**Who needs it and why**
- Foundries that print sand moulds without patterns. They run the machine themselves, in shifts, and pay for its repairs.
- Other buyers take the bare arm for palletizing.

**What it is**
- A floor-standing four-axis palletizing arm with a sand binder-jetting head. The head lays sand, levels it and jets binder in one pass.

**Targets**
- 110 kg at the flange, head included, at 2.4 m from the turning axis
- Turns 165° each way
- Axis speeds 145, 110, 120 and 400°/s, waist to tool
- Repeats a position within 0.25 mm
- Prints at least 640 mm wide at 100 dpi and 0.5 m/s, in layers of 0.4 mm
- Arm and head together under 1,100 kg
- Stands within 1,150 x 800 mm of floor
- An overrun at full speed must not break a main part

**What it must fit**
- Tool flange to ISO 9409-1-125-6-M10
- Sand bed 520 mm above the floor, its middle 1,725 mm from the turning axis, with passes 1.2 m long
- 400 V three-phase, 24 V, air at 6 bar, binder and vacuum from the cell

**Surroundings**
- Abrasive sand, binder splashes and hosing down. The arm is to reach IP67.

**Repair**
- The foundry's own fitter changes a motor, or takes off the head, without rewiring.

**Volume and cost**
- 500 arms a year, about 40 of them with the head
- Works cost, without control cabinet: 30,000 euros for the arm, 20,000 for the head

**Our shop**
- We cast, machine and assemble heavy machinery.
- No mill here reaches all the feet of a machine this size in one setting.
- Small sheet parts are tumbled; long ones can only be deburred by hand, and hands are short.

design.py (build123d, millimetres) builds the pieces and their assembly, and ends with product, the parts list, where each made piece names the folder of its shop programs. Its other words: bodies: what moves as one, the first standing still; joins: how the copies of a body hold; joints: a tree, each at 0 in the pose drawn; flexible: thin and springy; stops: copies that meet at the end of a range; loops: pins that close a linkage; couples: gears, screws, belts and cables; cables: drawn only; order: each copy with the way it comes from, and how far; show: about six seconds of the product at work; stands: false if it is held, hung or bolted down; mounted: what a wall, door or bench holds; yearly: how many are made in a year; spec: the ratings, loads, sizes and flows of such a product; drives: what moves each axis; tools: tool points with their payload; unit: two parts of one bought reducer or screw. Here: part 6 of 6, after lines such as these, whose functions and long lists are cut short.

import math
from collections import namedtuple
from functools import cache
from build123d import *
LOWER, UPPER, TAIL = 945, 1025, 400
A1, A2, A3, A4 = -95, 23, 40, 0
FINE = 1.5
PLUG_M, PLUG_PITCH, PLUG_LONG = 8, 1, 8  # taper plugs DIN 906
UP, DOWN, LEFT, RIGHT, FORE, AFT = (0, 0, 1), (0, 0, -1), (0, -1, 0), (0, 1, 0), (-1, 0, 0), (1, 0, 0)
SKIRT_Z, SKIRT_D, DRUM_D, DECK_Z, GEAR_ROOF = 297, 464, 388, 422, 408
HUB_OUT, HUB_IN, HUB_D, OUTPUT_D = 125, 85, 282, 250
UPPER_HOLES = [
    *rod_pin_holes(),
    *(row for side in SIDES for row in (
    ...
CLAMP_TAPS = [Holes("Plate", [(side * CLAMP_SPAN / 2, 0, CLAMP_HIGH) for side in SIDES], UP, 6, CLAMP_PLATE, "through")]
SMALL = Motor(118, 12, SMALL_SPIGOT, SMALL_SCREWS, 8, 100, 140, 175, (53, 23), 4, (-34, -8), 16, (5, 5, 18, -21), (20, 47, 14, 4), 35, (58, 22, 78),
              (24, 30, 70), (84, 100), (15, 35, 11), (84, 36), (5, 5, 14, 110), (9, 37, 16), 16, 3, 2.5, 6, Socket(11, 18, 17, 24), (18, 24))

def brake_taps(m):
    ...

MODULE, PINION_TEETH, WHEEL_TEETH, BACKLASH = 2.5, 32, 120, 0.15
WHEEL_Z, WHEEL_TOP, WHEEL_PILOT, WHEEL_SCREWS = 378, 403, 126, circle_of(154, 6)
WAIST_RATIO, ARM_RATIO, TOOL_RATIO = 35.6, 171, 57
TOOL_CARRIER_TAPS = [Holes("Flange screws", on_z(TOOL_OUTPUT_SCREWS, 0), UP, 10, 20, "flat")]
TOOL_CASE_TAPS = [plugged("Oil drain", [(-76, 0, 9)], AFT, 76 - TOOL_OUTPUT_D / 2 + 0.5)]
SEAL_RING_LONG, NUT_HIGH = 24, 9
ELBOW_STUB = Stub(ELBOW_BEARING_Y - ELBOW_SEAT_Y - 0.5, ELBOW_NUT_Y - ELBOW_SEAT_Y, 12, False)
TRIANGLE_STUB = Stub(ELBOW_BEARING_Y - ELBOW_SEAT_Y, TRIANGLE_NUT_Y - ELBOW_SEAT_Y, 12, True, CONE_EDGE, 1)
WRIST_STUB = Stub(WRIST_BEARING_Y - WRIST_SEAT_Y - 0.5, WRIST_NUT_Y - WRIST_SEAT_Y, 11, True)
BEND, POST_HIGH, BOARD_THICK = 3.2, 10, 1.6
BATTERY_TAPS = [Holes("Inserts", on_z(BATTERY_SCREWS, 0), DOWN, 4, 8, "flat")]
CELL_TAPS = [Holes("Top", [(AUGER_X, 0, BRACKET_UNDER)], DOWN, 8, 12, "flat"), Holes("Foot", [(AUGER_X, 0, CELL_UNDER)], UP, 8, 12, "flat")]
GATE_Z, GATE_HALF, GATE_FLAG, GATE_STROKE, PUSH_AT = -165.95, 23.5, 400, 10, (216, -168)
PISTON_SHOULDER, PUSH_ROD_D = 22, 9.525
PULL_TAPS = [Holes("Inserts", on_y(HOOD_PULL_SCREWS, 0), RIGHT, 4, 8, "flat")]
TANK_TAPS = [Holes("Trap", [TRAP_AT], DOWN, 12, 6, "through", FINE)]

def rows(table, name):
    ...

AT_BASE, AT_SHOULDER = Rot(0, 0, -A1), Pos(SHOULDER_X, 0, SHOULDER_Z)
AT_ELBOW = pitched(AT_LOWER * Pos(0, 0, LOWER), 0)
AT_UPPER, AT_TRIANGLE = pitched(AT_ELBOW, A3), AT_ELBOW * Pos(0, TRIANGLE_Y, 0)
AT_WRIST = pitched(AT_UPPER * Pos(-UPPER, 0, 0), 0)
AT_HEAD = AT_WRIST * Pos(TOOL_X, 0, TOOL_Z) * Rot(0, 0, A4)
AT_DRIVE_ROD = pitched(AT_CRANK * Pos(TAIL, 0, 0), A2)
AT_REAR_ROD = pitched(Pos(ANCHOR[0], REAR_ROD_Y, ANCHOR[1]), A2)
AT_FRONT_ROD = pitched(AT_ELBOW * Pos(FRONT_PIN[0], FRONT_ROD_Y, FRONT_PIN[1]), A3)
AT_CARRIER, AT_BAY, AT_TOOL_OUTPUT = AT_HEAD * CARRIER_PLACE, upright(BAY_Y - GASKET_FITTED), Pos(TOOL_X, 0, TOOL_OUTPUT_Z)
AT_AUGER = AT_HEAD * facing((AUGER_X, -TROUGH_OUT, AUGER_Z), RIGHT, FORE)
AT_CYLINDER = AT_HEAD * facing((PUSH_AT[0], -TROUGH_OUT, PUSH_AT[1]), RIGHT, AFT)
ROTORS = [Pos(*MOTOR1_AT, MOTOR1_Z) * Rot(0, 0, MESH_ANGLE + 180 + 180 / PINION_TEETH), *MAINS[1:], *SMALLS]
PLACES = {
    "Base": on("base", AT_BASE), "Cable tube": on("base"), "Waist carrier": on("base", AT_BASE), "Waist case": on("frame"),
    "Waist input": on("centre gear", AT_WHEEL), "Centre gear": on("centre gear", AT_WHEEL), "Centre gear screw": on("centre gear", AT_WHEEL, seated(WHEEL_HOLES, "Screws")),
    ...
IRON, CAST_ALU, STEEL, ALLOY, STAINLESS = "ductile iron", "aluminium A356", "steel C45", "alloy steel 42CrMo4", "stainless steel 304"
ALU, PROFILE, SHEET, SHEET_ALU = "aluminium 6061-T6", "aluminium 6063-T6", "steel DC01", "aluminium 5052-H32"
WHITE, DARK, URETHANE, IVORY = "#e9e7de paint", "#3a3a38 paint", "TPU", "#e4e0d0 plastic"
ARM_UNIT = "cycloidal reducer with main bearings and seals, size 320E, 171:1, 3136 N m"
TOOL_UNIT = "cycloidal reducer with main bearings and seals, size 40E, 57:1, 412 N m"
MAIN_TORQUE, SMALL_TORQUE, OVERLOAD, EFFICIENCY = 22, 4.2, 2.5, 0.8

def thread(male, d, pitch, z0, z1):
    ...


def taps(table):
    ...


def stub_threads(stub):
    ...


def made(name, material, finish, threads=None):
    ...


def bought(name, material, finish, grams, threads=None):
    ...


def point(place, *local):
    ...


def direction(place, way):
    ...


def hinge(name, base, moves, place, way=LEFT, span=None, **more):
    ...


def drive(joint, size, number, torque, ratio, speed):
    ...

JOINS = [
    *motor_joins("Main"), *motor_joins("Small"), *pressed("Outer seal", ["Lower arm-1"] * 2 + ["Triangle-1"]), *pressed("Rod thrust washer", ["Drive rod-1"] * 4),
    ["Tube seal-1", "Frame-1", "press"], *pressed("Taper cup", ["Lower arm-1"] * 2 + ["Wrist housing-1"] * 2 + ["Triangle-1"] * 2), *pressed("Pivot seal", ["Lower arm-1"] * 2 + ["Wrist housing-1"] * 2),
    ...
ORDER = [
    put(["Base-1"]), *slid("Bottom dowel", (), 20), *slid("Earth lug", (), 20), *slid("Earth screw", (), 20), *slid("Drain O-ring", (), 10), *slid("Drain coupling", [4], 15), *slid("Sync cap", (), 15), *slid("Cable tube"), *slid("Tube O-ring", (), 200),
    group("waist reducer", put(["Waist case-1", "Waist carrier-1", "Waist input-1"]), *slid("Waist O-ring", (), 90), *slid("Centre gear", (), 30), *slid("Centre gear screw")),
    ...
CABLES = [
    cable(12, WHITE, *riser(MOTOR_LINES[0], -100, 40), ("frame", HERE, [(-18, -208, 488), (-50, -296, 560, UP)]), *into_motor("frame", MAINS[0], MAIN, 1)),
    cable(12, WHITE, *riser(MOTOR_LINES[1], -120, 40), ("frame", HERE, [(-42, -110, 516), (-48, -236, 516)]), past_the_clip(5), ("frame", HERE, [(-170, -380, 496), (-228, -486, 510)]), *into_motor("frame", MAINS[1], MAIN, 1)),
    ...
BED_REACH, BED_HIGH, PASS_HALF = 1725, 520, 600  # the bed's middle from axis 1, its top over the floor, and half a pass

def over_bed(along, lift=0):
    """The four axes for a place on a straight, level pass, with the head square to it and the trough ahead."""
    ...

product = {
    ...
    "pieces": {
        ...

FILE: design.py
        "Main rear bearing inner": bought("ball bearing 6205-2RS, 25 x 52 x 15", "steel", "ground steel", 62),
        "Main seal": bought("rotary shaft seal 35 x 52 x 7, type A, fkm", "rubber", "black rubber", 18),
        "Main tie screw": {"bought": "ISO4762 M6x25"},
        "Main cover screw": {"bought": "ISO4762 M6x35", "finish": WHITE},
        "Main brake screw": {"bought": "ISO4762 M6x60"},
        "Main resolver screw": {"bought": "ISO4762 M4x10"},
        "Main gland": bought("cable gland M20x1.5", "PA6", WHITE, 12, [thread(True, 20, FINE, 0, -9)]),
        "Main mounting screw": {"bought": "ISO4762 M12x35", "finish": WHITE},
        "Main spigot O-ring": {"bought": "ORING 136x2.5", "material": "rubber NBR"},
        "Main frame O-ring": {"bought": "ORING 154x1.8", "material": "rubber NBR"},
        "Main earth lug": bought("bare ring terminal 2.5 mm2, M4", "copper", "tin", 1.2),
        "Main earth screw": {"bought": "ISO4762 M4x10"},
        "Small flange": made("Small flange", ALU, WHITE),
        "Small frame": made("Small frame", PROFILE, WHITE),
        "Small shield": made("Small shield", ALU, "aluminium"),
        "Small cover": made("Small cover", CAST_ALU, WHITE),
        "Small stator": bought("frameless servo motor 100 x 40, 400 V 1.4 kW at 3200 rpm, 4000 rpm at most, 4.2 N m, 10.5 N m peak, with thermistor", "steel", "copper", 1750),
        "Small brake": bought("spring-applied holding brake 6 N m, 24 V 12 W, bore 15, 84 x 36, with varistor and centring rim", "steel", "blackened steel", 1000, taps(brake_taps(SMALL))),
        "Small resolver": bought("frameless resolver size 15, 4 V 10 kHz 25 mA, ratio 0.28", "steel", "steel", 70),
        "Small shaft": made("Small shaft", ALLOY, "steel"),
        "Small rotor": bought("frameless servo motor 100 x 40, 400 V 1.4 kW at 3200 rpm, 4000 rpm at most, 4.2 N m, 10.5 N m peak, with thermistor", "steel", "steel", 600),
        "Small brake disc": bought("spring-applied holding brake 6 N m, 24 V 12 W, bore 15, 84 x 36, with varistor and centring rim", "steel", "steel", 160),
        "Small resolver rotor": bought("frameless resolver size 15, 4 V 10 kHz 25 mA, ratio 0.28", "steel", "copper", 25),
        "Small key": bought("parallel key DIN6885 A 5 x 5 x 18", "steel", "steel", 3),
        "Small brake key": bought("parallel key DIN6885 A 5 x 5 x 14", "steel", "steel", 3),
        "Small front bearing outer": bought("ball bearing 6204-2RS C3, 20 x 47 x 14", "steel", "ground steel", 55),
        "Small front bearing inner": bought("ball bearing 6204-2RS C3, 20 x 47 x 14", "steel", "ground steel", 50),
        "Small rear bearing outer": bought("ball bearing 6202-2RS, 15 x 35 x 11", "steel", "ground steel", 23),
        "Small rear bearing inner": bought("ball bearing 6202-2RS, 15 x 35 x 11", "steel", "ground steel", 22),
        "Small seal": bought("rotary shaft seal 20 x 35 x 7, type A, fkm", "rubber", "black rubber", 9),
        "Small tie screw": {"bought": "ISO4762 M4x16"},
        "Small cover screw": {"bought": "ISO4762 M4x22", "finish": WHITE},
        "Small brake screw": {"bought": "ISO4762 M4x45"},
        "Small resolver screw": {"bought": "ISO4762 M4x10"},
        "Small gland": bought("cable gland M16x1.5", "PA6", WHITE, 7, [thread(True, 16, FINE, 0, -8)]),
        "Small mounting screw": {"bought": "ISO4762 M8x22", "finish": WHITE},
        "Small spigot O-ring": {"bought": "ORING 86x2.5", "material": "rubber NBR"},
        "Small frame O-ring": {"bought": "ORING 104x1.8", "material": "rubber NBR"},
        "Small earth lug": bought("bare ring terminal 1 mm2, M3", "copper", "tin", 0.4),
        "Small earth screw": {"bought": "ISO4762 M3x8"},
        "Bay plate": made("Bay plate", SHEET, WHITE),
        "Bay screw": {"bought": "ISO7380 M6x16", "finish": WHITE},
        "Battery lid": made("Battery lid", SHEET, WHITE),
        "Battery": bought("lithium backup battery pack 3.6 V 7.2 Ah, protected, with thermistor", "ABS", "black plastic", 90, taps(BATTERY_TAPS)),
        "Battery lid screw": {"bought": "ISO7380 M4x8", "finish": WHITE},
        "Battery screw": {"bought": "ISO7380 M4x8", "finish": WHITE},
        "Button guard": made("Button guard", "acetal (POM)", "black plastic"),
        "Guard screw": {"bought": "ISO7380 M4x14"},
        "Brake button": bought("panel push button M12x1, 24 V 3 A, momentary", "brass", "black plastic", 10, [thread(True, 12, 1, 0, -20)]),
        "Panel nut": bought("hex lock nut M12x1", "brass", "nickel", 2, [thread(False, 12, 1, 0, 2.5)]),
        "Resolver board": made("Resolver board", "FR4", "green plastic"),
        "Standoff": bought("male-female hexagon standoff M4 x 10 + 6", "brass", "brass", 3, [thread(True, 4, 0.7, 0, -6), thread(False, 4, 0.7, POST_HIGH, 2)]),
        "Board screw": {"bought": "ISO7380 M4x8"},
        "Lower arm": made("Lower arm", IRON, WHITE),
        "Crank": made("Crank", IRON, WHITE),
        "Upper arm": made("Upper arm", IRON, WHITE, taps(rows(UPPER_HOLES, "Shaft thread"))),
        "Triangle": made("Triangle", IRON, WHITE),
        "Wrist housing": made("Wrist housing", IRON, WHITE),
        "Drive rod": made("Drive rod", CAST_ALU, WHITE),
        "Rear rod": made("Rear rod", CAST_ALU, WHITE),
        "Front rod": made("Front rod", CAST_ALU, WHITE),
        "Damper": made("Damper", "rubber", "black rubber"),
        "Damper screw": {"bought": "ISO7380 M8x16"},
        "Harness clamp": bought("split cable clamp DIN3015 size 4, 30 mm, with tapped plate M6", "PP", "black plastic", 110, taps(CLAMP_TAPS)),
        "Clamp screw": {"bought": "ISO7380 M6x60", "finish": WHITE},
        "Taper cup": bought("taper roller bearing 32008, 40 x 68 x 19", "steel", "ground steel", 89),
        "Taper cone": bought("taper roller bearing 32008, 40 x 68 x 19", "steel", "ground steel", 181),
        "Pivot seal": bought("rotary shaft seal 50 x 62 x 7, type A, nbr", "rubber", "black rubber", 16),
        "Elbow shaft": made("Elbow shaft", ALLOY, WHITE, stub_threads(ELBOW_STUB)),
        "Triangle shaft": made("Triangle shaft", ALLOY, WHITE, stub_threads(TRIANGLE_STUB)),
        "Wrist shaft": made("Wrist shaft", ALLOY, "steel", stub_threads(WRIST_STUB)),
        "Seal ring": made("Seal ring", STEEL, WHITE),
        "Lock nut": bought("bearing lock nut KM8, M40x1.5", "steel", WHITE, 85, [thread(False, 40, FINE, 0, NUT_HIGH)]),
        "End cap": bought("sealing end cap VK 72 x 9", "rubber NBR", WHITE, 30),
        "Rod pin": made("Rod pin", ALLOY, WHITE),
        "Rod bush": made("Rod bush", ALLOY, WHITE),
        "Rod bearing inner": bought("sealed cylindrical roller bearing SL04 5008-PP, 40 x 68 x 38", "steel", "ground steel", 330),
        "Rod bearing outer": bought("sealed cylindrical roller bearing SL04 5008-PP, 40 x 68 x 38", "steel", "ground steel", 230),
        "Link pin": made("Link pin", ALLOY, "steel"),
        "Link washer": made("Link washer", STEEL, WHITE),
        "Link screw": {"bought": "ISO4762 M10x75", "finish": WHITE},
        "Link bearing inner": bought("double-row ball bearing 3205-2RS, 25 x 52 x 20.6", "steel", "ground steel", 90),
        "Link bearing outer": bought("double-row ball bearing 3205-2RS, 25 x 52 x 20.6", "steel", "ground steel", 90),
        "Tool case": bought(TOOL_UNIT, "steel", WHITE, 3700, taps(TOOL_CASE_TAPS)),
        "Tool carrier": bought(TOOL_UNIT, "steel", "steel", 4200, taps(TOOL_CARRIER_TAPS)),
        "Tool input gear": bought(TOOL_UNIT, "steel", "steel", 130),
        "Tool O-ring": {"bought": "ORING 150x4", "material": "rubber NBR"},
        "Tool case screw": {"bought": "ISO4762 M8x25", "finish": WHITE},
        "Tool flange": made("Tool flange", STEEL, "blackened steel"),
        "Flange screw": {"bought": "ISO4762 M10x45"},
        "Cable bracket": made("Cable bracket", STAINLESS, "stainless steel"),
        "Lamp bracket": made("Lamp bracket", SHEET, WHITE),
        "Bracket screw": {"bought": "ISO7380 M6x12"},
        "Lamp body": bought("LED signal lamp 24 V 1 W, amber, M12x1 stud", "PC", WHITE, 35, [thread(True, 12, 1, 0, -12)]),
        "Lamp lens": bought("LED signal lamp 24 V 1 W, amber, M12x1 stud", "PC", "#f0b020 plastic", 5),
        "Adapter": made("Adapter", ALU, "aluminium"),
        "Dowel": {"bought": "ISO2338 10x20"},
        "Adapter screw": {"bought": "ISO4762 M10x35"},
        "Beam": made("Beam", PROFILE, DARK),
        "Beam cap": made("Beam cap", ALU, DARK),
        "Head screw": {"bought": "ISO4762 M6x20"},
        "Cap gland": bought("cable gland M20x1.5", "brass", "nickel", 28, [thread(True, 20, FINE, 0, -9)]),
        "Cap plug": bought("screw plug DIN908 M20x1.5", "steel", "zinc steel", 40, [thread(True, 20, FINE, 0, -12)]),
        "Feed gland": bought("cable gland M12x1.5", "PA6", "black plastic", 4, [thread(True, 12, FINE, 0, -6)]),
        "Beam grommet": {**bought("rubber grommet for a 30 mm hole, 30 x 24, 2 mm panel", "rubber", "black rubber", 4.3), "flexible": True},
        "Trough bracket": made("Trough bracket", ALU, "#85837c paint"),
        "Trough bracket screw": {"bought": "ISO4762 M8x20"},
        "Load cell": bought("S-beam load cell 50 kg, 2 mV/V, M8", "aluminium", "aluminium", 150, taps(CELL_TAPS)),
        "Cell block": made("Cell block", ALU, "aluminium"),
        "Cell screw": {"bought": "ISO4762 M8x30"},
        "Block screw": {"bought": "ISO4762 M5x35"},
        "Trough": made("Trough", PROFILE, "#3a3a38 anodised aluminium"),
        "Trough cap": made("Trough cap", ALU, "aluminium"),
        "Trough screw": {"bought": "ISO4762 M5x22"},
        "Auger shaft": made("Auger shaft", STAINLESS, "stainless steel"),
        "Auger flight": made("Auger flight", STAINLESS, "stainless steel"),
        "Set screw": {"bought": "ISO4026 M5x5"},
        "Auger bearing outer": bought("thin-section ball bearing R1634-2RS C3, 19.05 x 25.4 x 3.97", "steel", "ground steel", 2.5),
        "Auger bearing inner": bought("thin-section ball bearing R1634-2RS C3, 19.05 x 25.4 x 3.97", "steel", "ground steel", 2.5),
        "Auger seal": bought("rotary shaft seal 19.05 x 25.4 x 3.2, nbr", "rubber", "black rubber", 3),
        "Retainer screw": {"bought": "ISO7380 M4x10"},
        "Gear motor": bought("planetary gear motor 45 mm, 24 V 40 W, 60 rpm, 4 N m", "steel", "stainless steel", 780),
        "Gear motor shaft": bought("planetary gear motor 45 mm, 24 V 40 W, 60 rpm, 4 N m", "steel", "steel", 40),
        "Gear motor screw": {"bought": "ISO4762 M4x14"},
        "Gate": made("Gate", STAINLESS, "stainless steel"),
        "Push rod": made("Push rod", STAINLESS, "stainless steel"),
        "Gate screw": {"bought": "ISO4762 M6x16"},
        "Cylinder": bought("round air cylinder 16 x 10, 121 N at 6 bar", "stainless steel 304", "stainless steel", 70, [thread(True, 16, FINE, 0, 14)]),
        "Piston": bought("round air cylinder 16 x 10, 121 N at 6 bar", "stainless steel 304", "stainless steel", 22, [thread(True, 6, 1, PISTON_SHOULDER, PISTON_SHOULDER + 13)]),
        "Spreader plate": made("Spreader plate", ALU, DARK),
        "Spreader bar": made("Spreader bar", "titanium grade 2", "titanium"),
        "Bar screw": {"bought": "ISO4762 M5x22"},
        "Side dam": made("Side dam", STAINLESS, "stainless steel"),
        "Dam screw": {"bought": "ISO7380 M5x12"},
        "Jet carrier": made("Jet carrier", PROFILE, DARK),
        "Inkjet module": bought("piezo inkjet module, 256 nozzles, 100 dpi, 24 V 4 W", "PPS-GF40", "black plastic", 130),
        "Carrier lid": made("Carrier lid", SHEET_ALU, DARK),
        "Carrier cap": made("Carrier cap", SHEET_ALU, DARK),
        "Carrier cover screw": {"bought": "ISO7380 M4x10"},
        "Ledge screw": {"bought": "ISO4762 M6x16"},
        "Hood": made("Hood", SHEET_ALU, "#2f8a48 paint"),
        "Hood screw": {"bought": "ISO7380 M5x10"},
        "Hood pull": bought("finger pull 40 mm with two M4 inserts", "PA6", "#2f8a48 plastic", 9, taps(PULL_TAPS)),
        "Pull screw": {"bought": "ISO7380 M4x8"},
        "Hood cable gland": bought("cable gland M20x1.5 with strain relief, for 7 to 13 mm", "brass", "nickel", 28, [thread(True, 20, FINE, 0, -9)]),
        "Hood cable nut": bought("hex lock nut M20x1.5", "brass", "nickel", 5, [thread(False, 20, FINE, 0, 3)]),
        "Hood tube gland": bought("cable gland M12x1.5 with strain relief, for 3 to 6.5 mm", "PA6", "black plastic", 4, [thread(True, 12, FINE, 0, -8)]),
        "Hood tube nut": bought("hex lock nut M12x1.5", "brass", "nickel", 2, [thread(False, 12, FINE, 0, 3)]),
        "Head board": made("Head board", "FR4", "green plastic"),
        "Gate valve": bought("5/2 solenoid valve with spring return, 24 V 2 W, 6 mm inlet, 4 mm outlets", "aluminium", "aluminium", 110),
        "Valve screw": {"bought": "ISO4762 M4x25"},
        "Binder tank": bought("binder header tank 0.9 l with filter, level switch and a vacuum port in its roof", "PP", "white plastic", 230, taps(TANK_TAPS)),
        "Tank screw": {"bought": "ISO4762 M4x10"},
        "Tank hood": made("Tank hood", SHEET_ALU, "#2f8a48 paint"),
        "Idle cap": made("Idle cap", ALU, "aluminium"),
        "Bearing retainer": made("Bearing retainer", STAINLESS, "stainless steel"),
        "Damper plate": made("Damper plate", SHEET, "black paint"),
        "Rod thrust washer": made("Rod thrust washer", "acetal (POM)", "white plastic"),
        "Link thrust washer": made("Link thrust washer", "acetal (POM)", "white plastic"),
        "Bay gasket": made("Bay gasket", "rubber NBR", "black rubber"),
        "Lid gasket": made("Lid gasket", "rubber NBR", "black rubber"),
        "Cable seal": made("Cable seal", "rubber NBR", "black rubber"),
        "Through carrier": bought(ARM_UNIT, "steel", "steel", 27000),
        "Through screw": {"bought": "ISO4762 M16x120"},
        "Drain O-ring": {"bought": "ORING 14x2.5", "material": "rubber NBR"},
        "Sync cap": bought("push-in protective plug for an 8 mm hole", "LDPE", "black plastic", 4),
        "Stop screw": {"bought": "ISO4762 M10x30", "finish": WHITE},
        "Taper plug": bought("taper screw plug DIN906 M8x1", "steel", "zinc steel", 2.4, [thread(True, PLUG_M, PLUG_PITCH, 0, -PLUG_LONG)]),
        "Port grip": made("Port grip", "rubber NBR", "black rubber"),
        "Frame grip": made("Frame grip", "rubber NBR", "black rubber"),
        "Cable guide": made("Cable guide", ALU, "aluminium"),
        "Guide screw": {"bought": "ISO4762 M6x16"},
        "Lead clip": bought("screw mount with cable tie, for M4", "PA6", "white plastic", 5),
        "Clip screw": {"bought": "ISO7380 M4x8", "finish": WHITE},
        "Tool plug": bought("cable plug with coupling ring for a socket M25, 19 poles, 60 V 8 A, keyed", "zinc", "nickel", 110),
        "Gland hood": made("Gland hood", ALU, WHITE),
        "Gland box": made("Gland box", ALU, WHITE),
        "Main window gasket": made("Main window gasket", "rubber NBR", "black rubber"),
        "Main window screw": {"bought": "ISO7380 M4x14", "finish": WHITE},
        "Main socket": bought("hybrid motor panel socket, 4 poles 600 V 30 A and 14 signal poles, keyed", "PBT-GF30 V0", "black plastic", 30),
        "Main plug": bought("hybrid motor plug, 4 poles 600 V 30 A and 14 signal poles, keyed and latching", "PBT-GF30 V0", "black plastic", 16),
        "Main socket screw": {"bought": "ISO4762 M3x8"},
        "Main wave washer": {**bought("wave washer for ball bearings, 51 x 45 x 0.4, 4 free, 200 N at 2", "spring steel", "blackened steel", 1.4), "flexible": True},
        "Small window gasket": made("Small window gasket", "rubber NBR", "black rubber"),
        "Small window screw": {"bought": "ISO4762 M4x40", "finish": WHITE},
        "Small socket": bought("hybrid motor panel socket, 4 poles 600 V 8 A and 14 signal poles, keyed", "PBT-GF30 V0", "black plastic", 8),
        "Small plug": bought("hybrid motor plug, 4 poles 600 V 8 A and 14 signal poles, keyed and latching", "PBT-GF30 V0", "black plastic", 6),
        "Small socket screw": {"bought": "ISO4762 M3x8"},
        "Small wave washer": {**bought("wave washer for ball bearings, 34 x 28 x 0.4, 3.5 free, 100 N at 2", "spring steel", "blackened steel", 0.9), "flexible": True},
        "Pinion washer": made("Pinion washer", ALLOY, "steel"),
        "Pinion screw": {"bought": "ISO4762 M12x35"},
        "Arm gear screw": {"bought": "ISO4762 M12x65"},
        "Tool gear screw": {"bought": "ISO4762 M6x25"},
        "Lug damper plate": made("Lug damper plate", SHEET, WHITE),
        "Lug damper": made("Lug damper", URETHANE, IVORY),
        "Lug screw": {"bought": "ISO7380 M6x10"},
        "Outer seal": bought("rotary shaft seal 50 x 68 x 8, type AS, nbr", "rubber", "black rubber", 24),
        "Triangle spacer": made("Triangle spacer", STEEL, "steel"),
        "Gate felt": made("Gate felt", "felt", "#8c8a84 felt"),
        "Beam plug": bought("push-in blanking plug for an 18 mm hole", "rubber", "black rubber", 2.5),
        "Spreader dowel": {"bought": "ISO2338 6x20"},
        "Bar washer": {"bought": "ISO7089 M5"},
        "Jack block": made("Jack block", ALU, "aluminium"),
        "Jack screw": {"bought": "ISO4026 M5x20"},
        "Module screw": {"bought": "ISO4762 M3x10"},
        "Hood seal": made("Hood seal", "foam", "black rubber"),
        "Binder valve": bought("2/2 media-separated solenoid valve, normally closed, 24 V 3 W, 6 mm tubes", "PPS-GF40", "black plastic", 60),
        "Overflow trap": bought("vacuum overflow trap 25 ml with float valve, M12x1.5 stud, swivel port for 6 mm tube", "PP", "white plastic", 18, [thread(True, 12, FINE, 0, -6)]),
        "Gate foam": made("Gate foam", "foam", "black rubber"),
        "Clamp insert": made("Clamp insert", "rubber NBR", "black rubber"),
        "Arm damper plate": made("Arm damper plate", SHEET, WHITE),
        "Arm damper": made("Arm damper", URETHANE, IVORY),
        "Seal washer": bought("seal washer for cap screws M16, 16 x 25 x 2, hardened steel with a bonded nbr lip", "steel", "zinc steel", 4),
        "Inner hub O-ring": {"bought": "ORING 150x2.5", "material": "rubber NBR"},
        "Outer hub O-ring": {"bought": "ORING 212x2.5", "material": "rubber NBR"},
        "Sync plate": made("Sync plate", SHEET, WHITE),
        "Sync screw": {"bought": "ISO4762 M4x8", "finish": WHITE},
        "Blanking screw": {"bought": "ISO7380 M6x8", "finish": WHITE},
        "Button shelf": made("Button shelf", STAINLESS, "stainless steel"),
        "Port pad": made("Port pad", "rubber NBR", "black rubber"),

        "Bottom plate": made("Bottom plate", "galvanised steel DX51D", "zinc steel"),
        "Bottom screw, thread lock": {"bought": "ISO7380 M6x12"},
        "Bottom dowel": {"bought": "ISO2338 6x20"},
    },
    "bodies": {body: [f"{name}-{k}" for name, where in PLACES.items() for k, (owner, _) in enumerate(where, 1) if owner == body]
               for body in dict.fromkeys(owner for where in PLACES.values() for owner, _ in where)},
    "joins": JOINS,
    "joints": [
        hinge("axis 1", "base", "frame", Pos(0, 0, SKIRT_Z), UP, (-165 - A1, 165 - A1)),
        # The controller also keeps 25 to 155 degrees between the arms (pairs of dampers on the lower arm meet the crank at 24 and the upper arm's tail at 156), so axis 3 reaches -20 only with axis 2 under 45,
        # and 120 only with it over 55. Each is listed with its whole range and one setting of the other
        hinge("axis 2", "frame", "lower arm", AT_SHOULDER * Pos(0, -HUB_OUT, 0), LEFT, (-40 - A2, 85 - A2), after={"axis 3": 22 - A3}),
        hinge("axis 3", "frame", "crank", AT_SHOULDER * Pos(0, HUB_OUT, 0), LEFT, (-20 - A3, 120 - A3), after={"axis 2": 55 - A2}),
        hinge("elbow", "lower arm", "upper arm", AT_ELBOW), hinge("drive rod", "crank", "drive rod", AT_DRIVE_ROD), hinge("triangle", "upper arm", "triangle", AT_TRIANGLE),
        hinge("rear rod", "frame", "rear rod", AT_REAR_ROD), hinge("wrist pivot", "upper arm", "wrist", AT_WRIST), hinge("front rod", "triangle", "front rod", AT_FRONT_ROD),
        # The range is the arm's; with this head the controller keeps to 120 degrees each way for its hoses
        hinge("axis 4", "wrist", "head", AT_WRIST * AT_TOOL_OUTPUT, UP, (-300 - A4, 300 - A4)),
        hinge("centre gear", "frame", "centre gear", Pos(0, 0, WHEEL_Z), UP),
        *(hinge(f"rotor {k}", "frame" if k < 4 else "wrist", f"rotor {k}", place * Pos(0, 0, 50), UP) for k, place in enumerate(ROTORS, 1)),
        hinge("sand screw", "head", "auger", AT_AUGER, UP),
        {"name": "sand gate", "type": "slide", "on": "head", "moves": "gate", "at": point(AT_CYLINDER), "axis": direction(AT_CYLINDER, UP), "range": [0, GATE_STROKE]},
    ],
    "stops": [{"joint": "sand gate", "at": end, "between": ["Piston-1", "Cylinder-1"]} for end in (0, GATE_STROKE)],
    "loops": [{"between": ["drive rod", "upper arm"], "at": point(AT_DRIVE_ROD, 0, 0, LOWER), "axis": list(RIGHT)},
              {"between": ["rear rod", "triangle"], "at": point(AT_REAR_ROD, 0, 0, LOWER), "axis": list(RIGHT)},
              {"between": ["front rod", "wrist"], "at": point(AT_FRONT_ROD, -UPPER, 0, 0), "axis": list(RIGHT)}],
    "couples": [
        {"follows": "centre gear", "drive": "axis 1", "ratio": -WAIST_RATIO, "between": ["Waist input-1", "Waist carrier-1"], "unit": True},
        {"follows": "rotor 1", "drive": "centre gear", "ratio": -WHEEL_TEETH / PINION_TEETH, "between": ["Pinion-1", "Centre gear-1"]},
        {"follows": "rotor 2", "drive": "axis 2", "ratio": ARM_RATIO, "between": ["Arm input gear-1", "Through carrier-1"], "unit": True},
        {"follows": "rotor 3", "drive": "axis 3", "ratio": -ARM_RATIO, "between": ["Arm input gear-2", "Arm carrier-1"], "unit": True},
        {"follows": "rotor 4", "drive": "axis 4", "ratio": TOOL_RATIO, "between": ["Tool input gear-1", "Tool carrier-1"], "unit": True}],
    # With the rated 110 kg, which includes the head, and 25 to 155 degrees between the arms, weight asks at most 2,750 N m of axis 2 and 1,750 of axis 3; each of their brakes holds 6,800.
    "drives": [
        drive("axis 1", "Main", 1, MAIN_TORQUE, WAIST_RATIO * WHEEL_TEETH / PINION_TEETH, 145), drive("axis 2", "Main", 2, MAIN_TORQUE, ARM_RATIO, 110),
        drive("axis 3", "Main", 3, MAIN_TORQUE, ARM_RATIO, 120), drive("axis 4", "Small", 1, SMALL_TORQUE, TOOL_RATIO, 400),
        {"joint": "sand screw", "by": ["Gear motor-1", "Gear motor shaft-1"], "rated": 4, "peak": 10, "speed": 360},
        {"joint": "sand gate", "by": ["Cylinder-1", "Piston-1"], "rated": 100, "peak": 120, "speed": 100}],
    "tools": [{"on": "Tool flange-1", "at": point(AT_HEAD), "payload_kg": 110}],
    "cables": CABLES,
    "order": ORDER,
    "show": [
        {"move": over_bed(PASS_HALF, 60), "seconds": 1.6}, {"move": over_bed(PASS_HALF), "seconds": 0.5}, {"move": {"sand gate": GATE_STROKE}, "seconds": 0.2},
        *({"move": {**over_bed(PASS_HALF * (1 - k / 3)), "sand screw": 140 * k}, "seconds": 0.4, "steady": True} for k in range(1, 7)),
        {"move": {"sand gate": 0, **over_bed(-PASS_HALF, 60)}, "seconds": 0.5}, {"move": {"axis 1": 0, "axis 2": 0, "axis 3": 0, "axis 4": 0}, "seconds": 1.2}],
    "stands": False, "mounted": ["Base-1"],
    "spec": {"grams": 925000 + 56000, "volts": 400, "watts": 3670},
}
